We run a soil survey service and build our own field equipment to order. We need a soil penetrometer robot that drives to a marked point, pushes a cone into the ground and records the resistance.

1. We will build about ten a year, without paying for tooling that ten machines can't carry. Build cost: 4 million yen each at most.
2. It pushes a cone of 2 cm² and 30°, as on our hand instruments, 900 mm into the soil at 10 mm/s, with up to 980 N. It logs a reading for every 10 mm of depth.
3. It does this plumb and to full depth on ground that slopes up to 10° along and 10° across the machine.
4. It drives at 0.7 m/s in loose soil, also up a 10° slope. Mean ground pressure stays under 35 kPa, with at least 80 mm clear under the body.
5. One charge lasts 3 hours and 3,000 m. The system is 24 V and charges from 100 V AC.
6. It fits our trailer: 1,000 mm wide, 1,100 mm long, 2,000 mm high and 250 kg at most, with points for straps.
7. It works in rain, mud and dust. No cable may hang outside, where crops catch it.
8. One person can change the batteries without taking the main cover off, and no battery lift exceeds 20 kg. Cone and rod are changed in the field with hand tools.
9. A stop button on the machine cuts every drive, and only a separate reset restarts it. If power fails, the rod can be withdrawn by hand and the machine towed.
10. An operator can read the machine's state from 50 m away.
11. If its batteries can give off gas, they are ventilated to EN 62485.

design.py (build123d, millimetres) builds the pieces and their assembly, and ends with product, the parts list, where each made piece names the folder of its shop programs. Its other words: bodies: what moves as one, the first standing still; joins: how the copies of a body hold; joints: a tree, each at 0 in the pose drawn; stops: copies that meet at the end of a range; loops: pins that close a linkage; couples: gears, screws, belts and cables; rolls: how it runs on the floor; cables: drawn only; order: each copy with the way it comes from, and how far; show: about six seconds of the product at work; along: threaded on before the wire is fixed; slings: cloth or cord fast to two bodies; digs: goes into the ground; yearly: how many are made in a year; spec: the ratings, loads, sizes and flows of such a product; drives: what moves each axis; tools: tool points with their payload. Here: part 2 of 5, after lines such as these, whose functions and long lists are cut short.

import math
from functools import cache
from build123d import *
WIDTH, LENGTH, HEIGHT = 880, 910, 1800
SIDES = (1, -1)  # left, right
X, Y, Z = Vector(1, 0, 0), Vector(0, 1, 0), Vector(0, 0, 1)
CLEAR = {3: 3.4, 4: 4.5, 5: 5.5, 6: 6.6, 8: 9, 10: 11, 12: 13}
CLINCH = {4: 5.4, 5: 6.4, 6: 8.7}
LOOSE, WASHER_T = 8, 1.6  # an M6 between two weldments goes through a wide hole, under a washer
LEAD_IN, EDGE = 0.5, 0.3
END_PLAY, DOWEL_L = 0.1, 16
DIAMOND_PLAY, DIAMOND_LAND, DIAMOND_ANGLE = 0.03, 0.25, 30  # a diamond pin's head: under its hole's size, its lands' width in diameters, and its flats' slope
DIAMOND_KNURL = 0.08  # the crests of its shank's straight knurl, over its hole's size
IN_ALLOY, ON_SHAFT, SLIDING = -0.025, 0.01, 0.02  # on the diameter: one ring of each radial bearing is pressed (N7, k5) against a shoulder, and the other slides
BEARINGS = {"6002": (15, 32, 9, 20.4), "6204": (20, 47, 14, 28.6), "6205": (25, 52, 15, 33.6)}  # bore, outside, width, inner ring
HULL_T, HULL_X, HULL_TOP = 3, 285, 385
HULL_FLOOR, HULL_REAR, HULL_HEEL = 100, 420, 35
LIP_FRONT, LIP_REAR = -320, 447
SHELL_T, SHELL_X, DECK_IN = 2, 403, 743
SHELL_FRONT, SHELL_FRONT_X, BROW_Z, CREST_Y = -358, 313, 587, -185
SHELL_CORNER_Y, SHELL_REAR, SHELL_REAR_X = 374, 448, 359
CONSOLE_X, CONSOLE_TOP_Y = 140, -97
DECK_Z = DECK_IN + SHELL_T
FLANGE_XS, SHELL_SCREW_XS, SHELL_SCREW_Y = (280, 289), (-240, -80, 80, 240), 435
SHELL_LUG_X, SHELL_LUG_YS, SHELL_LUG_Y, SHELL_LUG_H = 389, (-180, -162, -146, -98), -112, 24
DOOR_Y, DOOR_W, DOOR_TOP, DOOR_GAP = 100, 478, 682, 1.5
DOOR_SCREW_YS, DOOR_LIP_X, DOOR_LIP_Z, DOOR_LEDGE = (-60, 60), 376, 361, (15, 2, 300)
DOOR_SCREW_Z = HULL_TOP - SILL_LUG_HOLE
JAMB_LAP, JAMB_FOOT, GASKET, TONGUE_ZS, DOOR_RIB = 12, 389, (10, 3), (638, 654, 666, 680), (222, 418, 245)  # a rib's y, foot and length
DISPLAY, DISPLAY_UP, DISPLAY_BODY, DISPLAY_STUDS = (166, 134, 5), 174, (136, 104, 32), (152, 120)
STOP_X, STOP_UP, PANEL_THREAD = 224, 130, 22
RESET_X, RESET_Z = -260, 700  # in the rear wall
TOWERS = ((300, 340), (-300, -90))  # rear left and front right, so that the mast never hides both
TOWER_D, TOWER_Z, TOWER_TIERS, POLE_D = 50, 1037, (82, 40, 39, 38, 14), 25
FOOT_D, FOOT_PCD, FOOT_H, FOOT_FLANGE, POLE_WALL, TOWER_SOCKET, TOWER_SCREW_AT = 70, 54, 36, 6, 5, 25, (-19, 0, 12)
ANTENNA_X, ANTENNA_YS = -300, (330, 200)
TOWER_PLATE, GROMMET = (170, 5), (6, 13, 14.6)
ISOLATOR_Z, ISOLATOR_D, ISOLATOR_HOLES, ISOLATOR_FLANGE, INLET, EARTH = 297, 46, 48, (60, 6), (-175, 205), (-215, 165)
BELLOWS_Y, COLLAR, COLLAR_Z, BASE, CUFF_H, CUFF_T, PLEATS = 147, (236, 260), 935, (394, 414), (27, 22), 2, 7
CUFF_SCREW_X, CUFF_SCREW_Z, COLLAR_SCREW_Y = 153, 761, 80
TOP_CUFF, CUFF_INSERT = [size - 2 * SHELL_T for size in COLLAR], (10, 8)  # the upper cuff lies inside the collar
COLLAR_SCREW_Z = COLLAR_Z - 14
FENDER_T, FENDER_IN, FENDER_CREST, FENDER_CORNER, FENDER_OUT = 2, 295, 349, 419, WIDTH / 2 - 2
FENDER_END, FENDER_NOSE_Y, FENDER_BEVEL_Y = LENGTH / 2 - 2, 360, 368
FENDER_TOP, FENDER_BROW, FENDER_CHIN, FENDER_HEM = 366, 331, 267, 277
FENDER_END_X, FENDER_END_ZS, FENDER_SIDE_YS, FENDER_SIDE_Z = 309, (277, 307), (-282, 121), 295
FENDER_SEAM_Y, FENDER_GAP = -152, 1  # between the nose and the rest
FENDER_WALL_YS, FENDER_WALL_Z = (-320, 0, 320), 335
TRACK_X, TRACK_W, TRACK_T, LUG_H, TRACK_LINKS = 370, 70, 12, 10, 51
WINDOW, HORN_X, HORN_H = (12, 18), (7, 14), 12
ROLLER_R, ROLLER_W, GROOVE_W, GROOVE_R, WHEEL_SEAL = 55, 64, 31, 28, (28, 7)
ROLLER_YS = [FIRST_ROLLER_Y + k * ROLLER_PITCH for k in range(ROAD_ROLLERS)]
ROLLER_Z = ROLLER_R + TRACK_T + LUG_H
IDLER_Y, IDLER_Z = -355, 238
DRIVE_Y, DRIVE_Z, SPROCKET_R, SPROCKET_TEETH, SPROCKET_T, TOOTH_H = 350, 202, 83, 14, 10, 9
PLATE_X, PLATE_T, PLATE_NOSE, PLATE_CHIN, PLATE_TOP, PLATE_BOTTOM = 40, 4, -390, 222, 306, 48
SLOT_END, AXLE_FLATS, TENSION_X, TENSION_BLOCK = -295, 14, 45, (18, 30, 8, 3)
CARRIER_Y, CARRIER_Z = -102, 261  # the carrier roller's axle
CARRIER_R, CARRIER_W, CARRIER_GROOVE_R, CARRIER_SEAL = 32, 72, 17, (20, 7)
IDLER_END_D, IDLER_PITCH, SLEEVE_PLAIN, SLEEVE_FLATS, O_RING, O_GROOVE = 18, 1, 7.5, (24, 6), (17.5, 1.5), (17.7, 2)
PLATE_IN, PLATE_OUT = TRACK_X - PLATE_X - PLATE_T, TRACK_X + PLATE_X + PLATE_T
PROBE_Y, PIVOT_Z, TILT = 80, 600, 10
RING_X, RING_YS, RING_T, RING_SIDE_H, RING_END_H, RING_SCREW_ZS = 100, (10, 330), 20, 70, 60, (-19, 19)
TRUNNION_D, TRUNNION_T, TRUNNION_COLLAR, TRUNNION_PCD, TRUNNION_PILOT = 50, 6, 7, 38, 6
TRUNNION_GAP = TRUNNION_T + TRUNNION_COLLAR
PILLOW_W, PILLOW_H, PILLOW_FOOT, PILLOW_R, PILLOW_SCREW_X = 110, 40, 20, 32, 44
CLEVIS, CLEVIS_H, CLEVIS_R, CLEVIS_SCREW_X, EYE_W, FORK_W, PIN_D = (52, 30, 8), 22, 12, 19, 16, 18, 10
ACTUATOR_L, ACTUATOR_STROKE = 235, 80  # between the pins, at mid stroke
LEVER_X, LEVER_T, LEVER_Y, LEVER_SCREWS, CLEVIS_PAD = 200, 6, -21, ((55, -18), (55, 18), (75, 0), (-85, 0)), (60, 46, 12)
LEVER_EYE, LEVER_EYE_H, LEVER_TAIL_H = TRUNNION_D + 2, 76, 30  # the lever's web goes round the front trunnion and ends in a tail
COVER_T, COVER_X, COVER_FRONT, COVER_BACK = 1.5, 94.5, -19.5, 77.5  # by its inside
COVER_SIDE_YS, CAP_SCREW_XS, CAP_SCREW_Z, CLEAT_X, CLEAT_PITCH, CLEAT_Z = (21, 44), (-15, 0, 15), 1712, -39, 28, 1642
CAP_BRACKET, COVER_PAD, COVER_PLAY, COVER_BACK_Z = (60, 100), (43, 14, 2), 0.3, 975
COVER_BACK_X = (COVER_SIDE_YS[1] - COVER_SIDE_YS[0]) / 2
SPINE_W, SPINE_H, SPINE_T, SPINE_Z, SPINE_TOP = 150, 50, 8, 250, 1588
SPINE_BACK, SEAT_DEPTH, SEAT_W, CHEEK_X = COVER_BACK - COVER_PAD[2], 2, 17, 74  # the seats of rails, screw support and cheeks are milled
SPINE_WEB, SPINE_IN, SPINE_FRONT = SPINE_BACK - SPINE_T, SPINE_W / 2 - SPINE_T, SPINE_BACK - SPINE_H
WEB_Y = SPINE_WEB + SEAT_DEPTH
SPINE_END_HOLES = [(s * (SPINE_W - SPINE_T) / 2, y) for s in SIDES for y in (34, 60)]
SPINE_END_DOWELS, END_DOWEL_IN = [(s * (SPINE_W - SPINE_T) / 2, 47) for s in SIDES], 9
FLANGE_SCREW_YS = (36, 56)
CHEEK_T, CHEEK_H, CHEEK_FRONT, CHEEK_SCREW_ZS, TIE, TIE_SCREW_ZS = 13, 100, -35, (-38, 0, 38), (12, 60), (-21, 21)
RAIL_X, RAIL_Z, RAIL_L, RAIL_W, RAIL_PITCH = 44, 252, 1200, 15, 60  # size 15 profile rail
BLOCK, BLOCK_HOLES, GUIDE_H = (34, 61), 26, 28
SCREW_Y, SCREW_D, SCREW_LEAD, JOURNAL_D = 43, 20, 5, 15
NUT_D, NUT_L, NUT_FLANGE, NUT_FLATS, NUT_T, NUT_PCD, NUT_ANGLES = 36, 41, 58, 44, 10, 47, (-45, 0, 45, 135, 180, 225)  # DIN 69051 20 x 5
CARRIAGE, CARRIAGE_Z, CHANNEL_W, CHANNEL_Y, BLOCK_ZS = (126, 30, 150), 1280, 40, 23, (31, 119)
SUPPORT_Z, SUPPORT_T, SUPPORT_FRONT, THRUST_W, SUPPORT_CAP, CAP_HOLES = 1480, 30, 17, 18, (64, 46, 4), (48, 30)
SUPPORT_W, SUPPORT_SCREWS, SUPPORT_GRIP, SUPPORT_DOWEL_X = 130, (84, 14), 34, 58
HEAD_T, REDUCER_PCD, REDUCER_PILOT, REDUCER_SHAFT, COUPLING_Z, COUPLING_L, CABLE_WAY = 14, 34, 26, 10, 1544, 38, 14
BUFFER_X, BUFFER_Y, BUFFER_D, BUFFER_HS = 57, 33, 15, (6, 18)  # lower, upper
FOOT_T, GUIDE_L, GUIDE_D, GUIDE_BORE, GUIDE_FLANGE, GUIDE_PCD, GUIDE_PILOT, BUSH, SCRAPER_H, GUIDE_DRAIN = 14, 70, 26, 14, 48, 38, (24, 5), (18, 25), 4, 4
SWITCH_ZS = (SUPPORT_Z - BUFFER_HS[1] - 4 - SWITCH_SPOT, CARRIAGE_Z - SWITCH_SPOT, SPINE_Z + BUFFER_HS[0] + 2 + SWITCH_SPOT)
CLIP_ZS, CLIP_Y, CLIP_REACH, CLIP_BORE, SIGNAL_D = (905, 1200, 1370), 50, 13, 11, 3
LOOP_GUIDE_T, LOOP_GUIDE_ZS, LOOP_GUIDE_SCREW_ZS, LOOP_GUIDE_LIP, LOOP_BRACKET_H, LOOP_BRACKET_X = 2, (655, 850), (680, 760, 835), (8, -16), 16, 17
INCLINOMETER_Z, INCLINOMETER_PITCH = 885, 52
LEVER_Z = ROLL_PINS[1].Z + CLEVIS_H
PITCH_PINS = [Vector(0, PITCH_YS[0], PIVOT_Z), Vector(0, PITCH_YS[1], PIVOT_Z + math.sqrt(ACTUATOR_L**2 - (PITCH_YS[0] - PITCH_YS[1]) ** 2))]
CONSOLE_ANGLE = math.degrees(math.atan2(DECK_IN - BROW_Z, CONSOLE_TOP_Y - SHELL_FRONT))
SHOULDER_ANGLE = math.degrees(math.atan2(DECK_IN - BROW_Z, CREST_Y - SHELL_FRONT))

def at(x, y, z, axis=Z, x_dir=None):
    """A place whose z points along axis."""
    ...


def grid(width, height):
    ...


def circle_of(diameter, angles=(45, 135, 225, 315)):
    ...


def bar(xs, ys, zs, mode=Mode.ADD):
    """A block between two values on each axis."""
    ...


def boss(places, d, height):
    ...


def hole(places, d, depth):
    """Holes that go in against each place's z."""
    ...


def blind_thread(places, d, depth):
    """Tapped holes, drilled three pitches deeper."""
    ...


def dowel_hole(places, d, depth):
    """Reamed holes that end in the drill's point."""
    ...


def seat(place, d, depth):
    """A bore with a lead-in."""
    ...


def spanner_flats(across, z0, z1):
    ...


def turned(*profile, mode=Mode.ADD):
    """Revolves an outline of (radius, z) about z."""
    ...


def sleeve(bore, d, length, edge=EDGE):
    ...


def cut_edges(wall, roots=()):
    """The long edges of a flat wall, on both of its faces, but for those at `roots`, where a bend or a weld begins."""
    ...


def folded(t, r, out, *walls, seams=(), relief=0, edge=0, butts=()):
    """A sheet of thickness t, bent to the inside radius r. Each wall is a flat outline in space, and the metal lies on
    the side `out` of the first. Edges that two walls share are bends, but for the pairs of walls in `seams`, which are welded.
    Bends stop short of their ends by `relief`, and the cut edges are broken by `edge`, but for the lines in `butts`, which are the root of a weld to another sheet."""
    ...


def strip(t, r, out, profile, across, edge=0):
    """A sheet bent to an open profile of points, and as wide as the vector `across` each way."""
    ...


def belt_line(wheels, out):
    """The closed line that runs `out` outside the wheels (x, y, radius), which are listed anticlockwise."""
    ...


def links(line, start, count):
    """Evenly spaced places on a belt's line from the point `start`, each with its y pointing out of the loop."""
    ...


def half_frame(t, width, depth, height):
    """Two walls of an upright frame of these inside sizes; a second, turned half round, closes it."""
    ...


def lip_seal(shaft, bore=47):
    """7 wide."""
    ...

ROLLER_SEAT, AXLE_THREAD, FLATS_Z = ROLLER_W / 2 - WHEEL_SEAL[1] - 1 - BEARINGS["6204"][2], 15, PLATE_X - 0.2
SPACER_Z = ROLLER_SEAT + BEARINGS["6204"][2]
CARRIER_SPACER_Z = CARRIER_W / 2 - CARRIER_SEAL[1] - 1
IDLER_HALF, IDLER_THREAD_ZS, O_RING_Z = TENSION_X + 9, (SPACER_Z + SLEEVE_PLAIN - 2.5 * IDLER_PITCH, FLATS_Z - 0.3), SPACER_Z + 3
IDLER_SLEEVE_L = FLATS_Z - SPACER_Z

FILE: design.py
def make_idler_axle():
    """Outside each bearing it has an O-ring and a thread M20 x 1 for a sleeve. Its flats slide in the plates' slots, and the tension screws pull it along y."""
    r, root, tip, step = (BEARINGS["6204"][0] - SLIDING) / 2, O_GROOVE[0] / 2, IDLER_END_D / 2, IDLER_THREAD_ZS[1]
    near, far = O_RING_Z - O_GROOVE[1] / 2, O_RING_Z + O_GROOVE[1] / 2
    end = [(13, ROLLER_SEAT), (r, ROLLER_SEAT), (r, near), (root, near), (root, far), (r, far), (r, step - r + tip), (tip, step), (tip, IDLER_HALF - LEAD_IN), (tip - LEAD_IN, IDLER_HALF), (0, IDLER_HALF)]
    with BuildPart() as part:
        turned(*end, *[(radius, -z) for radius, z in reversed(end)])
        for s in SIDES:
            for k in SIDES:
                bar((k * AXLE_FLATS / 2, k * 12), (-12, 12), (s * step, s * IDLER_HALF), Mode.SUBTRACT)
        hole([at(0, tip, s * TENSION_X, Y) for s in SIDES], 8, IDLER_END_D)
    return part.part


def make_idler_sleeve():
    """A nut M20 x 1 that clamps the idler's inner ring against the axle's collar, whatever the track's tension. The seal's lip runs on its outside, and its plain bore squeezes the O-ring by 20%."""
    r, nut, top, edge = WHEEL_SEAL[0] / 2, BEARINGS["6204"][0] / 2, IDLER_SLEEVE_L, 0.8
    plain = nut + 0.05
    with BuildPart() as part:
        turned((plain + LEAD_IN, 0), (r - edge, 0), (r, edge), (r, top - edge), (r - edge, top), (nut, top), (nut, SLEEVE_PLAIN), (plain, SLEEVE_PLAIN), (plain, 2 * LEAD_IN))
        spanner_flats(SLEEVE_FLATS[0], top - SLEEVE_FLATS[1], top)
    return part.part


def make_o_ring():
    bore, cord = O_RING
    with BuildPart() as part:
        Torus((bore + cord) / 2, cord / 2)
    return part.part


def make_axle_spacer():
    """Clamps a road roller's inner ring; the seal's lip runs on it."""
    return sleeve(BEARINGS["6204"][0] + 0.1, WHEEL_SEAL[0], PLATE_X - SPACER_Z, edge=0.8)


def make_carrier_spacer():
    return sleeve(BEARINGS["6002"][0] + 0.1, CARRIER_SEAL[0], PLATE_X - CARRIER_SPACER_Z, edge=LEAD_IN)


def make_wheel_seal():
    return lip_seal(WHEEL_SEAL[0])


def make_carrier_seal():
    return lip_seal(CARRIER_SEAL[0], BEARINGS["6002"][1])


TENSION_GROOVE = (PLATE_X - TENSION_X - 0.2, PLATE_X + PLATE_T - TENSION_X + 0.2)


def make_tension_block():
    """Bridges the slot's mouth; its groove, on top, sits on the plate's front edge. The screw lies on z."""
    width, height, thick, groove = TENSION_BLOCK
    with BuildPart() as part:
        with BuildSketch():
            RectangleRounded(width, height, 2)
        extrude(amount=thick)
        bar(TENSION_GROOVE, (-height, height), (thick - groove, thick), Mode.SUBTRACT)
        hole([(0, 0, thick)], CLEAR[8], thick)
    return part.part


TRACK_WHEELS = [(DRIVE_Y, DRIVE_Z, SPROCKET_R), (CARRIER_Y, CARRIER_Z, CARRIER_R), (IDLER_Y, IDLER_Z, ROLLER_R), (ROLLER_YS[0], ROLLER_Z, ROLLER_R), (ROLLER_YS[-1], ROLLER_Z, ROLLER_R)]


def make_track():
    """Corded rubber with a window for each tooth; between them lie the cores, each with a lug and two guide horns."""
    cord = TRACK_T / 2
    windows = links(belt_line(TRACK_WHEELS, cord), (DRIVE_Y + SPROCKET_R + cord, DRIVE_Z), 2 * TRACK_LINKS)
    with BuildPart() as core:
        with BuildSketch(Plane.XZ.offset(2 - cord)):
            Rectangle(20, TRACK_W - 0.4)
        with BuildSketch(Plane.XZ.offset(-cord - LUG_H)):
            Rectangle(10, TRACK_W - 14)
        loft()
        for s in SIDES:
            with BuildSketch(Plane.XY.offset(s * HORN_X[0])):
                Polygon((-7, -3), (-3, -cord - HORN_H), (3, -cord - HORN_H), (7, -3), align=None)
            extrude(amount=s * (HORN_X[1] - HORN_X[0]), dir=Z)
    with BuildPart() as part:
        extrude(Face(belt_line(TRACK_WHEELS, TRACK_T), [belt_line(TRACK_WHEELS, 0)]), TRACK_W / 2, both=True)
        with Locations(*windows[::2]):
            Box(WINDOW[1], 2 * TRACK_T, WINDOW[0], mode=Mode.SUBTRACT)
        with Locations(*windows[1::2]):
            add(core.part)
    return part.part


# ---------------------------------------------------------------- fenders
def fender(k, edge):
    """The left fender from its seam to the front (k = -1) or to the rear. Each length lies on the wall, and is screwed to that wall's tab and to a post."""
    eave = FENDER_TOP - (FENDER_TOP - FENDER_BROW) * (FENDER_OUT - FENDER_CREST) / (FENDER_CORNER - FENDER_CREST)
    inner, crest = ((x, k * FENDER_NOSE_Y, FENDER_TOP) for x in (FENDER_IN, FENDER_CREST))
    end = lambda x, z: (x, k * FENDER_END, z)
    side = lambda z: (FENDER_OUT, k * FENDER_BEVEL_Y, z)
    seam = lambda x, z: (x, FENDER_SEAM_Y + k * FENDER_GAP / 2, z)
    brow, chin = end(FENDER_CORNER, FENDER_BROW), end(FENDER_CORNER, FENDER_CHIN)
    walls = [[inner, crest, seam(FENDER_CREST, FENDER_TOP), seam(FENDER_IN, FENDER_TOP)],
             [crest, brow, side(eave), seam(FENDER_OUT, eave), seam(FENDER_CREST, FENDER_TOP)],
             [side(eave), side(FENDER_HEM), seam(FENDER_OUT, FENDER_HEM), seam(FENDER_OUT, eave)],
             [inner, crest, brow, end(FENDER_IN, FENDER_BROW)],
             [end(FENDER_IN, FENDER_BROW), brow, chin, end(FENDER_IN, FENDER_CHIN)],
             [side(eave), brow, chin, side(FENDER_HEM)]]
    with BuildPart() as part:
        add(folded(FENDER_T, FENDER_T, Z, *walls, seams=[(1, 3), (1, 5), (4, 5)], edge=edge))
        hole([at(FENDER_END_X, k * LENGTH / 2, z, Y * k) for z in FENDER_END_ZS], CLEAR[4], FENDER_T)
        hole([at(WIDTH / 2, FENDER_SIDE_YS[k > 0], FENDER_SIDE_Z, X)], CLEAR[5], FENDER_T)
    return part.part


def make_fender_left(edge=EDGE):
    return fender(1, edge)


def make_fender_nose_left(edge=EDGE):
    return fender(-1, edge)


def make_fender_nose_right(edge=EDGE):
    with BuildPart() as part:
        add(make_fender_nose_left(edge))
        mirror(about=Plane.YZ, mode=Mode.REPLACE)
    return part.part


def make_fender_right(edge=EDGE):
    with BuildPart() as part:
        add(make_fender_left(edge))
        mirror(about=Plane.YZ, mode=Mode.REPLACE)
    return part.part


def make_fender_wall(edge=EDGE):
    """The fender's inner wall, with a tab at each end for the fender's screws."""
    tab_top = FENDER_END_ZS[1] + 10
    half = [(FENDER_NOSE_Y - 1, FENDER_TOP), (FENDER_END - 6, FENDER_BROW + 1.5), (FENDER_END - 6, tab_top), (FENDER_END, tab_top), (FENDER_END, FENDER_CHIN), (FENDER_END - 8, FENDER_CHIN), (FENDER_BEVEL_Y, FENDER_HEM)]
    wall = [(FENDER_IN, y, z) for y, z in half + [(-y, z) for y, z in reversed(half)]]
    tabs = [[(x, k * FENDER_END, z) for x, z in [(FENDER_IN, tab_top), (FENDER_END_X + 10, tab_top), (FENDER_END_X + 10, FENDER_CHIN), (FENDER_IN, FENDER_CHIN)]] for k in SIDES]
    with BuildPart() as part:
        add(folded(FENDER_T, FENDER_T, X, wall, *tabs, edge=edge))
        hole([at(FENDER_END_X, k * FENDER_END, z, Y * k) for k in SIDES for z in FENDER_END_ZS], CLINCH[4], FENDER_T)
        hole([at(FENDER_IN + FENDER_T, y, FENDER_WALL_Z, X) for y in FENDER_WALL_YS], CLEAR[6], FENDER_T)
    return part.part


def make_fender_spacer():
    return sleeve(CLEAR[6], 20, FENDER_IN - HULL_X)


def make_fender_post():
    return sleeve(5, 14, FENDER_OUT - PLATE_OUT)


# ---------------------------------------------------------------- shell
def slope(angle, x, up):
    """A place on the outside of a slope that starts at the brow."""
    return Pos(0, SHELL_FRONT, BROW_Z) * Rot(angle, 0, 0) * Pos(x, up, SHELL_T)


STOP_AT, DISPLAY_AT = slope(SHOULDER_ANGLE, STOP_X, STOP_UP), slope(CONSOLE_ANGLE, 0, DISPLAY_UP)
RESET_AT = at(RESET_X, SHELL_REAR + SHELL_T, RESET_Z, Y)
COAMING = (BASE[0] - 2 * CUFF_T - 2 * SHELL_T, BASE[1] - 2 * CUFF_T - 2 * SHELL_T)
FOOT_HOLES = circle_of(FOOT_PCD, (90, 210, 330))
FLANGE_Z = HULL_TOP + SHELL_T


def hem(x, y, flange):
    """The lower edge of an end wall, notched each side of its flange."""
    half = [(flange, FLANGE_Z), (flange + SHELL_T, FLANGE_Z), (flange + SHELL_T, HULL_TOP), (x, HULL_TOP)]
    return [(-across, y, z) for across, z in reversed(half)] + [(across, y, z) for across, z in half]


def hem_flange(x, y, end):
    return [(-x, y, FLANGE_Z), (x, y, FLANGE_Z), (x, end, FLANGE_Z), (-x, end, FLANGE_Z)]


CREST_SEAM = [(s * SHELL_X, CREST_Y, DECK_IN) for s in SIDES]  # where the shoulders are welded to the deck


def make_shell_front(edge=EDGE):
    """The front wall with both shoulders, and a flange that lies on the hull."""
    brow = [(SHELL_FRONT_X, BROW_Z), (CONSOLE_X, BROW_Z), (CONSOLE_X, BROW_Z - 1)]  # the middle stays under the shoulders' bend
    front = hem(SHELL_FRONT_X, SHELL_FRONT, FLANGE_XS[0]) + [(x, SHELL_FRONT, z) for x, z in brow + [(-x, z) for x, z in reversed(brow)]]
    shoulders = [[(s * CONSOLE_X, SHELL_FRONT, BROW_Z), (s * SHELL_FRONT_X, SHELL_FRONT, BROW_Z), (s * SHELL_X, CREST_Y, DECK_IN), (s * CONSOLE_X, CREST_Y, DECK_IN)] for s in SIDES]
    with BuildPart() as part:
        add(folded(SHELL_T, SHELL_T, -Y, front, *shoulders, hem_flange(FLANGE_XS[0], SHELL_FRONT, LIP_FRONT), edge=edge, butts=[CREST_SEAM]))
        hole([STOP_AT], PANEL_THREAD + 0.5, SHELL_T)  # IEC 60947-5-1, 22 mm
    return part.part


def make_shell_top(edge=EDGE):
    """The deck and the rear wall, with a flange that lies on the hull."""
    half = [(CONSOLE_X, CONSOLE_TOP_Y), (CONSOLE_X, CREST_Y), (SHELL_X, CREST_Y), (SHELL_X, SHELL_CORNER_Y), (SHELL_REAR_X, SHELL_REAR)]
    deck = [(x, y, DECK_IN) for x, y in half + [(-x, y) for x, y in reversed(half)]]
    rear = hem(SHELL_REAR_X, SHELL_REAR, FLANGE_XS[1]) + [(s * SHELL_REAR_X, SHELL_REAR, DECK_IN) for s in SIDES]
    with BuildPart() as part:
        add(folded(SHELL_T, SHELL_T, Z, deck, rear, hem_flange(FLANGE_XS[1], SHELL_REAR, HULL_REAR + 2), edge=edge, butts=[CREST_SEAM]))
        with BuildSketch(Plane.XY.offset(DECK_IN)):
            with Locations((0, BELLOWS_Y)):
                RectangleRounded(COAMING[0] - 8, COAMING[1] - 8, 10)
        extrude(amount=SHELL_T, mode=Mode.SUBTRACT)
        hole([(x, SHELL_SCREW_Y, FLANGE_Z) for x in SHELL_SCREW_XS], CLINCH[6], SHELL_T)
        hole([(ANTENNA_X, y, DECK_Z) for y in ANTENNA_YS], CLEAR[12], SHELL_T)
        hole([RESET_AT], PANEL_THREAD + 0.5, SHELL_T)  # IEC 60947-5-1, 22 mm
        hole([(x, y, DECK_Z) for x, y in TOWERS], GROMMET[1] + 2, SHELL_T)
        hole([(tower_x + x, tower_y + y, DECK_Z) for tower_x, tower_y in TOWERS for x, y in FOOT_HOLES], CLEAR[6], SHELL_T)
    return part.part


def make_tower_plate():
    """Stiffens the deck under a tower."""
    half, thick = TOWER_PLATE[0] / 2, TOWER_PLATE[1]
    with BuildPart() as part:
        with BuildSketch() as outline:
            Polygon((-half, -half), (half, -half), (half, half - 40), (half - 25, half), (-half, half), align=None)
            fillet(outline.vertices(), 8)
        extrude(amount=thick)
        hole([(0, 0, thick)], GROMMET[1], thick)
        hole([(x, y, thick) for x, y in FOOT_HOLES], CLINCH[5], thick)
    return part.part


def make_shell_side_left(edge=EDGE):
    door = DOOR_W / 2 + DOOR_GAP
    upright = lambda x, y, top: [(x, y, HULL_TOP), (x, y, top)]
    side = [(CREST_Y, HULL_TOP), (CREST_Y, DECK_IN), (SHELL_CORNER_Y, DECK_IN), (SHELL_CORNER_Y, HULL_TOP),
            (DOOR_Y + door, HULL_TOP), (DOOR_Y + door, DOOR_TOP + DOOR_GAP), (DOOR_Y - door, DOOR_TOP + DOOR_GAP), (DOOR_Y - door, HULL_TOP)]
    front = upright(SHELL_FRONT_X, SHELL_FRONT, BROW_Z) + upright(SHELL_X, CREST_Y, DECK_IN)[::-1]
    rear = upright(SHELL_REAR_X, SHELL_REAR, DECK_IN) + upright(SHELL_X, SHELL_CORNER_Y, DECK_IN)[::-1]
    with BuildPart() as part:
        add(folded(SHELL_T, SHELL_T, X, [(SHELL_X, y, z) for y, z in side], front, rear, edge=edge))
    return part.part


def make_shell_side_right(edge=EDGE):
    with BuildPart() as part:
        add(make_shell_side_left(edge))
        mirror(about=Plane.YZ, mode=Mode.REPLACE)
    return part.part


def make_console(edge=EDGE):
    """The slope between the shoulders, about the display."""
    length, lap = math.hypot(CONSOLE_TOP_Y - SHELL_FRONT, DECK_IN - BROW_Z), 1.5
    with BuildPart() as part:
        with BuildSketch():
            with Locations((0, (length - lap) / 2 - DISPLAY_UP)):
                Rectangle(2 * CONSOLE_X, length + lap)
            RectangleRounded(DISPLAY_BODY[0] + 1, DISPLAY_BODY[1] + 1, 3, mode=Mode.SUBTRACT)
        extrude(amount=-SHELL_T)
        if edge:
            chamfer(cut_edges(part.part), edge)
        hole([(x, y, 0) for x, y in grid(*DISPLAY_STUDS)], CLEAR[4], SHELL_T)
    return part.part


def make_console_cheek():
    """The inner wall of a shoulder, with the robot's y and z as x and y."""
    with BuildPart() as part:
        with BuildSketch() as cheek:
            Polygon((SHELL_FRONT, BROW_Z - 8), (CONSOLE_TOP_Y + 6, DECK_IN - 8), (CONSOLE_TOP_Y + 6, DECK_IN), (CREST_Y, DECK_IN), (SHELL_FRONT, BROW_Z), align=None)
            fillet(cheek.vertices().filter_by(lambda v: (v.X, v.Y) == (SHELL_FRONT, BROW_Z)), SHELL_T)
        extrude(amount=SHELL_T)
    return part.part


def make_side_panel(edge=EDGE):
    """Its flange passes under the sill, and ends in a lip that is screwed to two lugs from the side."""
    under = HULL_TOP - 1
    with BuildPart() as part:
        add(strip(SHELL_T, SHELL_T, X, [(SHELL_X, 0, DOOR_TOP), (SHELL_X, 0, under), (DOOR_LIP_X, 0, under), (DOOR_LIP_X, 0, DOOR_LIP_Z)], Y * DOOR_W / 2, edge))
        hole([at(DOOR_LIP_X + SHELL_T, y, DOOR_SCREW_Z, X) for y in DOOR_SCREW_YS], LOOSE, SHELL_T)
    return part.part


def angle_bar(length):
    leg, wall, _ = DOOR_LEDGE
    with BuildPart() as part:
        with BuildSketch():
            Polygon((0, 0), (leg, 0), (leg, wall), (wall, wall), (wall, leg), (0, leg), align=None)
        extrude(amount=length)
    return part.part


def make_panel_ledge():
    """An angle inside the panel, which stands on the sill when the screws are out."""
    return angle_bar(DOOR_LEDGE[2])


def make_panel_rib():
    """Keeps an upright edge of the panel straight against the gasket."""
    return angle_bar(DOOR_RIB[2])


def make_shell_lug():
    """Reaches from the shell's side into the panel's opening, where a driver gets at its screw."""
    profile = [(x, y, 0) for x, y in zip((SHELL_X, SHELL_X, SHELL_LUG_X + SHELL_T, SHELL_LUG_X + SHELL_T), SHELL_LUG_YS)]
    with BuildPart() as part:
        add(strip(SHELL_T, SHELL_T, -X, profile, Z * SHELL_LUG_H / 2))
        hole([at(SHELL_LUG_X + SHELL_T, SHELL_LUG_Y, 0, X)], LOOSE, SHELL_T)
    return part.part


def make_panel_tongue():
    """Steps in under the jamb's header and hooks behind it, which holds the panel's top on the gasket."""
    profile = [(SHELL_X - back, 0, z) for back, z in zip((0, 0, 2 * SHELL_T, 2 * SHELL_T), TONGUE_ZS)]
    with BuildPart() as part:
        add(strip(SHELL_T, SHELL_T, -X, profile, Y * (DOOR_W / 2 - 40)))
    return part.part


def door_frame(inside, outside, t):
    """Runs up both sides of the panel and across its top in one piece, between these distances beyond its edge. Its x is the robot's z."""
    with BuildPart() as part:
        with BuildSketch() as frame:
            for beyond, mode in ((outside, Mode.ADD), (inside, Mode.SUBTRACT)):
                half, top = DOOR_W / 2 + beyond, DOOR_TOP + beyond
                Polygon((JAMB_FOOT, -half), (top, -half), (top, half), (JAMB_FOOT, half), align=None, mode=mode)
            fillet(frame.vertices().filter_by(lambda v: v.X > JAMB_FOOT + 1), 1.5)
        extrude(amount=t)
    return part.part


def make_jamb_spacer():
    """Sets the jamb back by the squeezed gasket's thickness. Rain that enters the seam runs down between it and the gasket, and drips off outside the sill."""
    return door_frame(DOOR_GAP, JAMB_LAP, SHELL_T)


def make_panel_jamb():
    """The panel closes on its gasket."""
    return door_frame(-JAMB_LAP, JAMB_LAP, SHELL_T)


def make_panel_gasket():
    """Closed-cell EPDM foam, which the panel squeezes by a third."""
    return door_frame(-1 - GASKET[0], -1, GASKET[1])


def make_coaming_half():
    with BuildPart() as part:
        add(half_frame(SHELL_T, *COAMING, CUFF_H[0]))
        hole([at(s * CUFF_SCREW_X, -COAMING[1] / 2, CUFF_SCREW_Z - DECK_Z, Y) for s in SIDES], CLINCH[4], SHELL_T)
    return part.part


def make_bellows():
    """Pleated coated fabric with a framed cuff at each end, lapped as tiles are: inside the collar, outside the coaming. z = 0 is the deck."""
    top, depth = COLLAR_Z - 2 * SHELL_T - DECK_Z, 14
    low, high = CUFF_H[0], COLLAR_Z - CUFF_H[1] - DECK_Z
    inserts = [at(s * TOP_CUFF[0] / 2, k * COLLAR_SCREW_Y, COLLAR_SCREW_Z - DECK_Z, X * s) for s in SIDES for k in SIDES]
    rows = [(0, *BASE), (low + 2, *BASE)]
    for k in range(2 * PLEATS - 1):  # a valley and a crest for each pleat, narrowing from the base to the collar
        part_way = (k + 1) / (2 * PLEATS)
        sizes = [b - 50 + (c - 16 - b + 50) * part_way - 2 * depth * (1 - k % 2) for b, c in zip(BASE, COLLAR)]
        rows.append((low + 2 + (high - low - 4) * part_way, *sizes))
    rows += [(high - 2, *TOP_CUFF), (top, *TOP_CUFF)]
    with BuildPart() as part:
        for inset, mode in ((0, Mode.ADD), (CUFF_T, Mode.SUBTRACT)):
            for n, (z, width, length) in enumerate(rows):
                cuff = n < 2 or n > len(rows) - 3
                with BuildSketch(Plane.XY.offset(z + inset * {1: -0.5, len(rows) - 2: 0.5}.get(n, 0))):
                    Rectangle(width - inset * (2 if cuff else 4), length - inset * (2 if cuff else 4))
            loft(ruled=True, mode=mode)
        hole([at(s * CUFF_SCREW_X, k * BASE[1] / 2, CUFF_SCREW_Z - DECK_Z, Y * k) for s in SIDES for k in SIDES], CLEAR[4], CUFF_T)
        boss([place * Pos(0, 0, -CUFF_INSERT[1]) for place in inserts], *CUFF_INSERT)
        hole(inserts, 4, CUFF_INSERT[1])
    return part.part


def make_tower_foot():
    """Bedded on the deck in sealant."""
    r, way, top = POLE_D / 2 + 0.1, GROMMET[1] / 2, FOOT_FLANGE
    with BuildPart() as part:
        turned((way, 0), (FOOT_D / 2, 0), (FOOT_D / 2, top - 0.5), (FOOT_D / 2 - 0.5, top), (20, top), (20, FOOT_H - 1), (19, FOOT_H), (r + LEAD_IN, FOOT_H), (r, FOOT_H - LEAD_IN), (r, top), (way, top))
        hole([(x, y, top) for x, y in FOOT_HOLES], CLEAR[5], top)
        hole([at(20, 0, 24, X)], 5, 9)
    return part.part


def make_grommet():
    """Lines the cable's way through the tower's foot, the deck and its plate, with a flange above and a barb below."""
    (bore, groove, lip), thick = [d / 2 for d in GROMMET], TOWER_PLATE[1] + SHELL_T + FOOT_FLANGE
    with BuildPart() as part:
        turned((bore, -2), (groove - 0.5, -2), (groove + 0.6, 0), (groove, 0), (groove, thick), (lip, thick), (lip, thick + 1.5), (bore, thick + 1.5))
    return part.part


def make_tower_pole():
    rise = TOWER_Z - DECK_Z - FOOT_FLANGE
    with BuildPart() as part:
        with BuildSketch():
            Circle(POLE_D / 2)
            Circle(POLE_D / 2 - POLE_WALL, mode=Mode.SUBTRACT)
        extrude(amount=rise + TOWER_SOCKET)
        hole([at(-POLE_D / 2, 0, rise + TOWER_SCREW_AT[2], -X)], 3, POLE_WALL + 1)
    return part.part


def twist_lock(z, mode=Mode.ADD):
    """The locking ring by which a tier of the tower sits in the one below."""
    turned((0, z), (19, z), (19, z - 4), (21, z - 4), (21, z - 7), (0, z - 7), mode=mode)


def make_tower_body():
    with BuildPart() as part:
        turned((POLE_D / 2 + 0.1, 0), (TOWER_D / 2 - 2, 0), (TOWER_D / 2, 2), (TOWER_D / 2, TOWER_TIERS[0]), (0, TOWER_TIERS[0]), (0, TOWER_SOCKET), (POLE_D / 2 + 0.1, TOWER_SOCKET))
        twist_lock(TOWER_TIERS[0], Mode.SUBTRACT)
        hole([at(*TOWER_SCREW_AT, -X)], CLEAR[3], 10)
        hole([at(*TOWER_SCREW_AT, X)], 6.5, 7)
    return part.part


def make_tower_tier(n):
    """The green, amber and red lamps, and the cap."""
    cap = n == len(TOWER_TIERS) - 1
    with BuildPart() as part:
        add(sleeve(0, TOWER_D, TOWER_TIERS[n], 2 if cap else 0.5))
        twist_lock(0)
        if not cap:
            twist_lock(TOWER_TIERS[n], Mode.SUBTRACT)
    return part.part


def make_display():
    with BuildPart() as part:
        with BuildSketch():
            RectangleRounded(*DISPLAY[:2], 5)
        extrude(amount=DISPLAY[2])
        with BuildSketch():
            RectangleRounded(*DISPLAY_BODY[:2], 3)
        extrude(amount=-DISPLAY_BODY[2])
        boss([(x, y, -10) for x, y in grid(*DISPLAY_STUDS)], 4, 10)
        with Locations((0, 0, DISPLAY[2] - 0.5)):
            Box(DISPLAY[0] - 20, DISPLAY[1] - 24, 1, mode=Mode.SUBTRACT)
        with Locations((0, 0, DISPLAY[2] - 1.5)):
            Box(DISPLAY[0] - 10, DISPLAY[1] - 14, 1, mode=Mode.SUBTRACT)
    return part.part


def make_display_glass():
    with BuildPart() as part:
        with Locations((0, 0, DISPLAY[2] - 1.5)):
            Box(DISPLAY[0] - 14, DISPLAY[1] - 18, 1)
    return part.part


def panel_body(collar, height, depth):
    """The body of a unit for a 22 mm hole; z = 0 is the face that it sits on."""
    turned((0, -depth), (10, -depth), (10, -14), (PANEL_THREAD / 2, -14), (PANEL_THREAD / 2, 0), (collar / 2, 0), (collar / 2, height - 1), (collar / 2 - 1, height), (0, height))


def make_stop_button():
    with BuildPart() as part:
        panel_body(30, 13, 45)
        add(make_stop_knob(), mode=Mode.SUBTRACT)
    return part.part

def make_stop_knob():
    with BuildPart() as part:
        turned((0, 2), (8, 2), (8, 5), (6, 5), (6, 13), (14, 13), (14, 24), (19, 27), (19, 34), (16, 37), (0, 38))
    return part.part


def make_reset_button():
    """Flush, under a rubber skin."""
    with BuildPart() as part:
        panel_body(28, 3, 40)
        boss([(0, 0, 3)], 18, 1)
    return part.part


def make_stop_plate():
    return sleeve(PANEL_THREAD + 0.5, 60, 1, 0.2)


def make_main_switch():
    """Flange, knob, body and two terminal studs."""
    size, thick = ISOLATOR_FLANGE
    with BuildPart() as part:
        with BuildSketch():
            RectangleRounded(size, size, 5)
        extrude(amount=thick)
        boss([(0, 0, thick)], 42, 6)
        bar((-20, 20), (-5, 5), (thick, 30))
        boss([(0, 0, -38)], ISOLATOR_D, 38)
        boss([(0, s * 12, -52) for s in SIDES], 8, 14)
        hole([(x, y, thick) for x, y in grid(ISOLATOR_HOLES, ISOLATOR_HOLES)], CLEAR[4], thick)
    return part.part


def make_charging_inlet():
    """With its cap on."""
    with BuildPart() as part:
        panel_body(32, 5, 36)
        boss([(0, 0, 5)], 27, 17)
    return part.part


def make_earth_lug():
    with BuildPart() as part:
        with BuildSketch():
            Circle(4)
            with Locations((0, 6)):
                Rectangle(4, 8)
            Circle(2.15, mode=Mode.SUBTRACT)
        extrude(amount=0.8)
        boss([at(0, 9, 2.2, Y)], 4.4, 9)
    return part.part


def make_panel_nut():
    with BuildPart() as part:
        with BuildSketch():
            RegularPolygon(14, 6, major_radius=False)
            Circle(PANEL_THREAD / 2, mode=Mode.SUBTRACT)
        extrude(amount=6)
    return part.part


def make_antenna(d):
    with BuildPart() as part:
        turned((0, -14), (6, -14), (6, 0), (d / 2, 0), (d / 2, 8), (d / 2 - 6, 18), (d / 4, 24), (0, 25))
    return part.part


# ---------------------------------------------------------------- gimbal
def pivot_seat():
    """The seat of a 6204 bearing, entered from the top of a bar."""
    _, outside, width, _ = BEARINGS["6204"]
    seat(Pos(0, 0, RING_T), outside + IN_ALLOY, width)
    hole([(0, 0, RING_T)], 40, RING_T)


def trunnion_seat(z):
    seat(Pos(0, 0, z), 20, z)
    hole([(x, y, z) for x, y in circle_of(TRUNNION_PCD)], 5, z)


def make_pillow_block():
    """About its bearing, with the base toward -y."""
    foot = PILLOW_FOOT - PILLOW_H
    with BuildPart() as part:
        with BuildSketch() as outline:
            Circle(PILLOW_R)
            Polygon((-PILLOW_W / 2, -PILLOW_H), (PILLOW_W / 2, -PILLOW_H), (PILLOW_W / 2, foot), (PILLOW_R, foot), (PILLOW_R, 0), (-PILLOW_R, 0), (-PILLOW_R, foot), (-PILLOW_W / 2, foot), align=None)
            fillet(outline.vertices().filter_by(lambda v: abs(v.Y - foot) < 0.01 and abs(v.X) < PILLOW_R + 1), 5.5)
        extrude(amount=RING_T)
        pivot_seat()
        hole([at(s * PILLOW_SCREW_X, foot, RING_T / 2, Y) for s in SIDES], CLEAR[8], PILLOW_FOOT)
    return part.part


def make_ring_side():
    """About the pitch bearing, with the robot's z as x and the rear toward +y."""
    ends = [y - PROBE_Y for y in RING_YS]
    with BuildPart() as part:
        bar((-RING_SIDE_H / 2, RING_SIDE_H / 2), ends, (0, RING_T))
        pivot_seat()
        hole([(z, y + k * RING_T / 2, RING_T) for y, k in zip(ends, SIDES) for z in RING_SCREW_ZS], CLEAR[8], RING_T)
        with BuildSketch():
            with Locations((0, 130)):
                SlotOverall(150, 32, rotation=90)
        extrude(amount=RING_T, mode=Mode.SUBTRACT)
    return part.part


def ring_end():
    """About its trunnion, which sits on top."""
    bar((-RING_X, RING_X), (-RING_END_H / 2, RING_END_H / 2), (0, RING_T))
    blind_thread([at(s * RING_X, z, RING_T / 2, X * s) for s in SIDES for z in RING_SCREW_ZS], 8, 18)
    seat(Pos(0, 0, RING_T), 20, TRUNNION_PILOT + 1)
    hole([(x, y, RING_T) for x, y in circle_of(TRUNNION_PCD)], 5, RING_T)


def make_ring_front():
    with BuildPart() as part:
        ring_end()
        hole([(x, z, RING_T) for x, z in LEVER_SCREWS], 8, RING_T)
    return part.part


def make_ring_rear():
    with BuildPart() as part:
        ring_end()
        hole([(0, s * CLEVIS_SCREW_X, RING_T) for s in SIDES], 6, RING_T)
    return part.part


def make_trunnion():
    bore, _, width, _ = BEARINGS["6204"]
    r, flange, end = bore / 2, TRUNNION_D / 2, TRUNNION_GAP + width
    with BuildPart() as part:
        turned((0, -TRUNNION_PILOT), (r - 0.52, -TRUNNION_PILOT), (r - 0.02, 0.5 - TRUNNION_PILOT), (r - 0.02, 0), (flange, 0), (flange, TRUNNION_T - 0.5), (flange - 0.5, TRUNNION_T),
               (13, TRUNNION_T), (13, TRUNNION_GAP - END_PLAY), (r - SLIDING / 2, TRUNNION_GAP - END_PLAY), (r - SLIDING / 2, end - 1), (r - 1, end), (0, end))
        hole([(x, y, TRUNNION_T) for x, y in circle_of(TRUNNION_PCD)], CLEAR[5], TRUNNION_T)
    return part.part


def make_cradle_cheek():
    """About its trunnion, with the robot's z as x and the rear toward +y."""
    with BuildPart() as part:
        with BuildSketch() as outline:
            Polygon((-TIE[1] / 2, CHEEK_FRONT), (TIE[1] / 2, CHEEK_FRONT), (CHEEK_H / 2, SPINE_FRONT), (CHEEK_H / 2, SPINE_WEB - 1), (-CHEEK_H / 2, SPINE_WEB - 1), (-CHEEK_H / 2, SPINE_FRONT), align=None)
            fillet(outline.vertices(), 4)
        extrude(amount=CHEEK_T)
        trunnion_seat(CHEEK_T)
        hole([*[(z, y, CHEEK_T) for y in FLANGE_SCREW_YS for z in CHEEK_SCREW_ZS], *[(z, CHEEK_FRONT + TIE[0] / 2, CHEEK_T) for z in TIE_SCREW_ZS]], CLEAR[6], CHEEK_T)
    return part.part


def make_cradle_tie():
    with BuildPart() as part:
        Box(2 * CHEEK_X, *TIE)
        blind_thread([at(s * CHEEK_X, 0, z, X * s) for s in SIDES for z in TIE_SCREW_ZS], 6, 15)
    return part.part


def make_roll_lever():
    """About the roll axis; its back lies on the ring at y = 0, screwed on both sides of the trunnion, and the clevis hangs under its flange."""
    top, xs, reach = LEVER_Z + LEVER_T - PIVOT_Z, (LEVER_X - 32, LEVER_X + 32), LEVER_Y - RING_YS[0]
    tail = [(LEVER_EYE / 2, LEVER_EYE_H / 2), (-LEVER_EYE / 2, LEVER_EYE_H / 2), (-RING_X, LEVER_TAIL_H / 2)]
    web = [(110, -30), (xs[1], top - 45), (xs[1], top), (xs[0], top), (xs[0], top - 36), (100, 30), *tail, *[(x, -z) for x, z in tail[::-1]]]
    with BuildPart() as part:
        add(folded(LEVER_T, 8, -Y, [(x, 0, z) for x, z in web], [(xs[0], 0, top), (xs[1], 0, top), (xs[1], reach - 17, top), (xs[0], reach - 17, top)]))
        hole([at(0, 0, 0, Y)], LEVER_EYE, LEVER_T)
        hole([at(x, 0, z, Y) for x, z in LEVER_SCREWS], CLEAR[8], LEVER_T)
        hole([(LEVER_X + s * CLEVIS_SCREW_X, reach, top) for s in SIDES], 6, LEVER_T)
    return part.part


def make_clevis():
    """Its pin lies along y, over the middle of its base."""
    length, width, base = CLEVIS
    with BuildPart() as part:
        with BuildSketch(Plane.XZ) as side:
            half = [(length / 2, 0), (length / 2, base), (CLEVIS_R, base), (CLEVIS_R, CLEVIS_H + CLEVIS_R)]
            Polygon(*half, *[(-x, z) for x, z in reversed(half)], align=None)
            fillet(side.vertices().group_by(Axis.Y)[-1], 4)
        extrude(amount=width / 2, both=True)
        bar((-length / 2, length / 2), (-FORK_W / 2, FORK_W / 2), (base, 40), Mode.SUBTRACT)
        hole([at(0, width / 2, CLEVIS_H, Y)], PIN_D, width)
        hole([(s * CLEVIS_SCREW_X, 0, base) for s in SIDES], CLEAR[6], base)
    return part.part


CLIP_Z, CLIP_GROOVE = CLEVIS[1] + 0.2, (8, 1.05)


def make_clevis_pin():
    r, root, top = PIN_D / 2 - 0.02, CLIP_GROOVE[0] / 2, CLIP_Z + CLIP_GROOVE[1]
    with BuildPart() as part:  # the groove takes a DIN 6799 clip, size 8
        turned((0, -3), (7, -3), (7.5, -2.5), (7.5, 0), (r, 0), (r, CLIP_Z), (root, CLIP_Z), (root, top), (r, top), (r, CLIP_Z + 3.3), (r - 0.5, CLIP_Z + 3.8), (0, CLIP_Z + 3.8))
    return part.part


def make_pin_clip():
    with BuildPart() as part:
        with BuildSketch():
            Circle(8)
            Circle(4, mode=Mode.SUBTRACT)
            with Locations((6, 0)):
                Rectangle(12, 6.8, mode=Mode.SUBTRACT)
        extrude(amount=1)
    return part.part


def eye(z, neck):
    boss([at(0, -EYE_W / 2, z, Y)], 20, EYE_W)
    boss([(0, 0, min(z, z + neck))], 14, abs(neck))
    hole([at(0, EYE_W / 2, z, Y)], PIN_D + 0.05, EYE_W)


def make_actuator():
    """From its lower pin up: eye, gear case, tube, and the motor beside the tube."""
    with BuildPart() as part:
        with BuildSketch(Plane.XY.offset(28)):
            with Locations((0, -19)):
                SlotOverall(78, 40, rotation=90)
        extrude(amount=38)
        eye(0, 28)
        boss([(0, 0, 66)], 30, 109)
        boss([(0, -38, 66)], 36, 84)
        hole([(0, 0, 175)], 20.1, 105)
    return part.part


def make_actuator_rod():
    with BuildPart() as part:
        boss([(0, 0, ACTUATOR_L - 122)], 20, 104)
        eye(ACTUATOR_L, -18)
    return part.part


# ---------------------------------------------------------------- mast
RAIL_HOLE_ZS = [RAIL_PITCH * (k + 0.5) for k in range(RAIL_L // RAIL_PITCH)]
BLOCK_SCREWS = [(s * RAIL_X + x, z + up) for s in SIDES for z in BLOCK_ZS for x, up in grid(BLOCK_HOLES, BLOCK_HOLES)]
SWITCH_X, SWITCH_T = -(SPINE_W - SPINE_T) / 2, 7
SPINE_SECTION = [(s * x, y) for s in SIDES for x, y in [(SPINE_IN, SPINE_WEB), (SPINE_IN, SPINE_FRONT), (SPINE_W / 2, SPINE_FRONT), (SPINE_W / 2, SPINE_BACK)][::s]]
RAIL_SEATS = [(RAIL_X + RAIL_W / 2 - SEAT_W, RAIL_X + RAIL_W / 2), (-RAIL_X - SEAT_W / 2, -RAIL_X + SEAT_W / 2)]  # the left rail lies against its seat's outer shoulder
SUPPORT_SEAT, CHEEK_SEAT, SEAT_R = (SUPPORT_W + 2, SUPPORT_Z - 10), CHEEK_H + 2, 8
SUPPORT_SCREW_AT = [(x, SUPPORT_T / 2 + z) for x, z in grid(*SUPPORT_SCREWS)]


def make_spine():
    """A channel, open to the front; z = 0 is its foot. Its seats and both ends are milled in one set-up, and all holes are drilled from them."""
    half, length, up = SPINE_W / 2, SPINE_TOP - SPINE_Z, lambda z: z - SPINE_Z
    web = lambda spots: [at(x, SPINE_BACK, up(z), Y) for x, z in spots]
    end_faces = lambda spots: [at(x, y, z, way) for x, y in spots for z, way in ((0, -Z), (length, Z))]
    with BuildPart() as part:
        with BuildSketch():
            Polygon(*SPINE_SECTION, align=None)
        extrude(amount=length)
        for xs in RAIL_SEATS:
            bar(xs, (SPINE_WEB, WEB_Y), (0, length), Mode.SUBTRACT)
        with BuildSketch(Plane.XZ.offset(-WEB_Y)):
            with Locations((0, length)):
                RectangleRounded(SUPPORT_SEAT[0], 2 * (SPINE_TOP - SUPPORT_SEAT[1]), SEAT_R)
        extrude(amount=SEAT_DEPTH, mode=Mode.SUBTRACT)
        with BuildSketch(Plane.XZ.offset(-SPINE_WEB)):
            with Locations(*[(s * (CHEEK_X + 2 * SEAT_R), up(PIVOT_Z)) for s in SIDES]):
                RectangleRounded(4 * SEAT_R, CHEEK_SEAT + 2 * SEAT_R, SEAT_R)
        extrude(amount=SPINE_H, mode=Mode.SUBTRACT)
        hole(web([(s * RAIL_X, RAIL_Z + z) for s in SIDES for z in RAIL_HOLE_ZS] + [(s * INCLINOMETER_PITCH / 2, INCLINOMETER_Z) for s in SIDES]), 4, SPINE_T)
        hole(web([(s * COVER_BACK_X, COVER_BACK_Z) for s in SIDES]), 5, SPINE_T)
        hole(web([(0, PITCH_PINS[1].Z + s * CLEVIS_SCREW_X) for s in SIDES] + [(x, SUPPORT_Z + z) for x, z in SUPPORT_SCREW_AT]), 6, SPINE_T)
        hole(web([(s * SUPPORT_DOWEL_X, SUPPORT_Z + SUPPORT_T / 2) for s in SIDES]), 6, SPINE_T)
        hole([at(s * half, y, up(PIVOT_Z + z), X * s) for s in SIDES for y in FLANGE_SCREW_YS for z in CHEEK_SCREW_ZS], 6, SPINE_T)
        hole([at(s * half, CLIP_Y, up(z), X * s) for s, zs in zip(SIDES, (LOOP_GUIDE_SCREW_ZS, CLIP_ZS)) for z in zs], 4, SPINE_T)
        blind_thread([at(SWITCH_X, SPINE_FRONT, up(z), -Y) for z in SWITCH_ZS], 3, 7)
        blind_thread(end_faces(SPINE_END_HOLES), 4, 9)
        dowel_hole(end_faces(SPINE_END_DOWELS), 4, END_DOWEL_IN + 2)
    return part.part


def make_diamond_pin(d, shank):
    """Pressed in by its knurled shank, with its lands square to the line to the round dowel. That dowel locates the piece."""
    r, head, land, slope = (d + DIAMOND_KNURL) / 2, (d - DIAMOND_PLAY) / 2, DIAMOND_LAND * d / 2, math.tan(math.radians(DIAMOND_ANGLE))
    waist = land + math.sqrt(head**2 - land**2) * slope
    with BuildPart() as part:
        turned((0, 0), (r - EDGE, 0), (r, EDGE), (r, shank), (head, shank), (head, DOWEL_L - 2 * LEAD_IN), (head - LEAD_IN, DOWEL_L), (0, DOWEL_L))
        with BuildSketch(Plane.XY.offset(shank)):
            Circle(d)
            Polygon((waist, 0), (0, waist / slope), (-waist, 0), (0, -waist / slope), align=None, mode=Mode.SUBTRACT)
        extrude(amount=DOWEL_L - shank, mode=Mode.SUBTRACT)
    return part.part


def make_rail():
    """z = 0 is its lower end, y = 0 its underside."""
    with BuildPart() as part:
        bar((-RAIL_W / 2, RAIL_W / 2), (-RAIL_W, 0), (0, RAIL_L))
        for s in SIDES:
            bar((s * (RAIL_W / 2 - 1.5), s * RAIL_W), (-10, -6), (0, RAIL_L), Mode.SUBTRACT)
        hole([at(0, -RAIL_W, z, -Y) for z in RAIL_HOLE_ZS], CLEAR[4], RAIL_W)
        hole([at(0, -RAIL_W, z, -Y) for z in RAIL_HOLE_ZS], 7.5, 5.3)
    return part.part


def make_guide_block():
    with BuildPart() as part:
        bar((-BLOCK[0] / 2, BLOCK[0] / 2), (-GUIDE_H, -4.3), (-BLOCK[1] / 2, BLOCK[1] / 2))
        bar((-RAIL_W / 2 - 0.03, RAIL_W / 2 + 0.03), (-RAIL_W - 0.03, 0), (-BLOCK[1], BLOCK[1]), Mode.SUBTRACT)
        for s in SIDES:
            bar((s * (RAIL_W / 2 - 1.45), s * 9), (-9.97, -6.03), (-BLOCK[1] / 2, BLOCK[1] / 2))
        hole([at(x, -GUIDE_H, z, -Y) for x, z in grid(BLOCK_HOLES, BLOCK_HOLES)], 4, 6)
    return part.part


THRUST_Z = SUPPORT_Z + SUPPORT_T - THRUST_W
FOOT_BEARING_Z = SPINE_Z - BEARINGS["6002"][2]
FLOAT, CIRCLIP = 0.6, (14.3, 1)  # the foot bearing's play each way on the screw, for heat; DIN 471 groove and thickness
CIRCLIP_Z = FOOT_BEARING_Z - FLOAT - CIRCLIP[1]
LOCK_Z, LOCK_H = SUPPORT_Z + SUPPORT_T, 15


def make_ball_screw():
    """With machined ends: journals, a groove, a thread for the lock nut and a flat for the coupling. z = 0 is the spine's foot."""
    r, journal, up = SCREW_D / 2, JOURNAL_D / 2, lambda z: z - SPINE_Z
    end, groove = up(COUPLING_Z + 18), up(CIRCLIP_Z) - 0.05
    with BuildPart() as part:
        turned((0, groove - 2), (journal, groove - 2), (journal, groove), (CIRCLIP[0] / 2, groove), (CIRCLIP[0] / 2, groove + CIRCLIP[1] + 0.1), (journal, groove + CIRCLIP[1] + 0.1),
               (journal, FLOAT), (r, FLOAT), (r, up(THRUST_Z)), (journal, up(THRUST_Z)), (journal, up(LOCK_Z + LOCK_H + 2)), (6, up(LOCK_Z + LOCK_H + 2)), (6, end), (0, end))
        bar((-6, 6), (-7, -5.5), (end - 18, end), Mode.SUBTRACT)
    return part.part


def make_circlip():
    with BuildPart() as part:
        with BuildSketch():
            Circle(9.4)
            Circle(CIRCLIP[0] / 2, mode=Mode.SUBTRACT)
            with Locations((9, 0)):
                Rectangle(8, 2, mode=Mode.SUBTRACT)
        extrude(amount=CIRCLIP[1])
    return part.part


def make_ball_nut():
    """z = 0 is the underside of its flange."""
    with BuildPart() as part:
        with BuildSketch():
            Circle(NUT_FLANGE / 2)
            Rectangle(NUT_FLANGE, NUT_FLATS, mode=Mode.INTERSECT)
        extrude(amount=NUT_T)
        boss([(0, 0, -NUT_L)], NUT_D - 0.04, NUT_L)
        Hole(SCREW_D / 2 + 0.05)
        hole([(x, y, NUT_T) for x, y in circle_of(NUT_PCD, NUT_ANGLES)], CLEAR[6], NUT_T)
    return part.part


def make_thrust_inner_ring():
    return sleeve(JOURNAL_D, 21, THRUST_W / 2)


def make_thrust_outer_ring():
    return sleeve(21.1, 32, THRUST_W / 2)


def make_lock_nut():
    with BuildPart() as part:
        boss([(0, 0, 0)], 20.5, 5)
        with BuildSketch(Plane.XY.offset(5)):
            RectangleRounded(22, 22, 4)
        extrude(amount=LOCK_H - 5)
        Hole(JOURNAL_D / 2)
    return part.part


COUPLING_SET_ZS = (9, COUPLING_L - 6)


def make_coupling():
    with BuildPart() as part:
        turned((6.01, 0), (12.5, 0), (12.5, 14), (11, 14), (11, 24), (12.5, 24), (12.5, COUPLING_L), (REDUCER_SHAFT / 2 + 0.01, COUPLING_L), (REDUCER_SHAFT / 2 + 0.01, 18), (6.01, 18))
        hole([at(0, -12.5, z, -Y) for z in COUPLING_SET_ZS], 5, 9)
    return part.part


def make_feed_motor():
    """Reducer, servo motor, brake and encoder; z = 0 is the flange, and the shaft points down."""
    with BuildPart() as part:
        for size, z0, z1 in ((42, 0, 55), (40, 55, 158)):
            with BuildSketch(Plane.XY.offset(z0)):
                RectangleRounded(size, size, size / 8)
            extrude(amount=z1 - z0)
        boss([(0, 0, 158)], 38, 22)
        boss([(0, 0, -2)], REDUCER_PILOT - 0.04, 2)
        bar((-32, -20), (-10, 10), (120, 150))  # socket
        boss([at(19, 0, 140, X)], 6, 16)  # the lever that frees the brake
        with BuildSketch(Plane.XY.offset(180)):
            RegularPolygon(4, 6, major_radius=False)
        extrude(amount=10)
        hole([at(0, 0, -2, -Z)], REDUCER_SHAFT + 0.1, 22)
        hole([at(x, y, 0, -Z) for x, y in circle_of(REDUCER_PCD)], 4, 9)
    return part.part


def make_feed_motor_shaft():
    with BuildPart() as part:
        boss([(0, 0, -34)], REDUCER_SHAFT, 53.9)
        bar((-5, 5), (-6, -4.5), (-34, -18), Mode.SUBTRACT)
    return part.part


def make_screw_support():
    """Screwed and dowelled to its seat on the spine's web."""
    half, depth = SUPPORT_W / 2, WEB_Y - SUPPORT_FRONT
    with BuildPart() as part:
        bar((-half, half), (SUPPORT_FRONT, WEB_Y), (0, SUPPORT_T))
        seat(Pos(0, SCREW_Y, SUPPORT_T), 32, THRUST_W)
        hole([(0, SCREW_Y, SUPPORT_T)], 27, SUPPORT_T)
        blind_thread([(x, SCREW_Y + y, SUPPORT_T) for x, y in grid(*CAP_HOLES)], 5, 14)
        hole([at(x, SUPPORT_FRONT, z, -Y) for x, z in SUPPORT_SCREW_AT], CLEAR[6], depth)
        hole([at(x, SUPPORT_FRONT, z, -Y) for x, z in SUPPORT_SCREW_AT], 11, depth - SUPPORT_GRIP)
        dowel_hole([at(s * SUPPORT_DOWEL_X, WEB_Y, SUPPORT_T / 2, Y) for s in SIDES], 6, DOWEL_L - 3)
        blind_thread([at(s * BUFFER_X, BUFFER_Y, 0, -Z) for s in SIDES], 4, 8)
    return part.part


def make_support_cap():
    with BuildPart() as part:
        with BuildSketch():
            RectangleRounded(*SUPPORT_CAP[:2], 5)
            Circle(13.5, mode=Mode.SUBTRACT)
            with Locations(*grid(*CAP_HOLES)):
                Circle(CLEAR[5] / 2, mode=Mode.SUBTRACT)
        extrude(amount=SUPPORT_CAP[2])
    return part.part


HEAD_X, HEAD_FRONT = COVER_X - COVER_PAD[2] - COVER_PLAY, COVER_FRONT + 3


def make_mast_head():
    """Carries the feed motor and the top of the cover, which it touches only at two pads; the motor's cable lies in the notch."""
    with BuildPart() as part:
        with BuildSketch():
            with Locations((0, (HEAD_FRONT + SPINE_BACK) / 2)):
                RectangleRounded(2 * HEAD_X, SPINE_BACK - HEAD_FRONT, 4)
            with Locations((CLEAT_X, COVER_FRONT)):
                SlotOverall(2 * CABLE_WAY, CABLE_WAY, rotation=90, mode=Mode.SUBTRACT)
        extrude(amount=HEAD_T)
        seat(Pos(0, SCREW_Y, HEAD_T), REDUCER_PILOT, HEAD_T)
        hole([(x, SCREW_Y + y, HEAD_T) for x, y in circle_of(REDUCER_PCD)], CLEAR[4], HEAD_T)
        hole([(x, y, HEAD_T) for x, y in SPINE_END_HOLES], CLEAR[4], HEAD_T)
        hole([(x, y, HEAD_T) for x, y in SPINE_END_DOWELS], 4, HEAD_T)
        blind_thread([at(s * HEAD_X, y, HEAD_T / 2, X * s) for s in SIDES for y in COVER_SIDE_YS], 4, 10)
    return part.part


def make_mast_foot():
    """No wider than the spine, so that it swings clear of the batteries."""
    half = SPINE_W / 2
    with BuildPart() as part:
        with BuildSketch() as outline:
            Polygon((-28, -26), (28, -26), (half, 22), (half, SPINE_BACK), (-half, SPINE_BACK), (-half, 22), align=None)
            fillet(outline.vertices(), 4)
        extrude(amount=FOOT_T)
        seat(Pos(0, SCREW_Y, FOOT_T), BEARINGS["6002"][1] + IN_ALLOY / 2.5, BEARINGS["6002"][2])  # J7
        hole([(0, SCREW_Y, FOOT_T)], 27, FOOT_T)
        hole([(0, 0, FOOT_T)], GUIDE_PILOT[0], FOOT_T)
        hole([(x, y, FOOT_T) for x, y in [*circle_of(GUIDE_PCD), *[(s * BUFFER_X, BUFFER_Y) for s in SIDES], *SPINE_END_DOWELS]], 4, FOOT_T)
        hole([(x, y, FOOT_T) for x, y in SPINE_END_HOLES], CLEAR[4], FOOT_T)
    return part.part
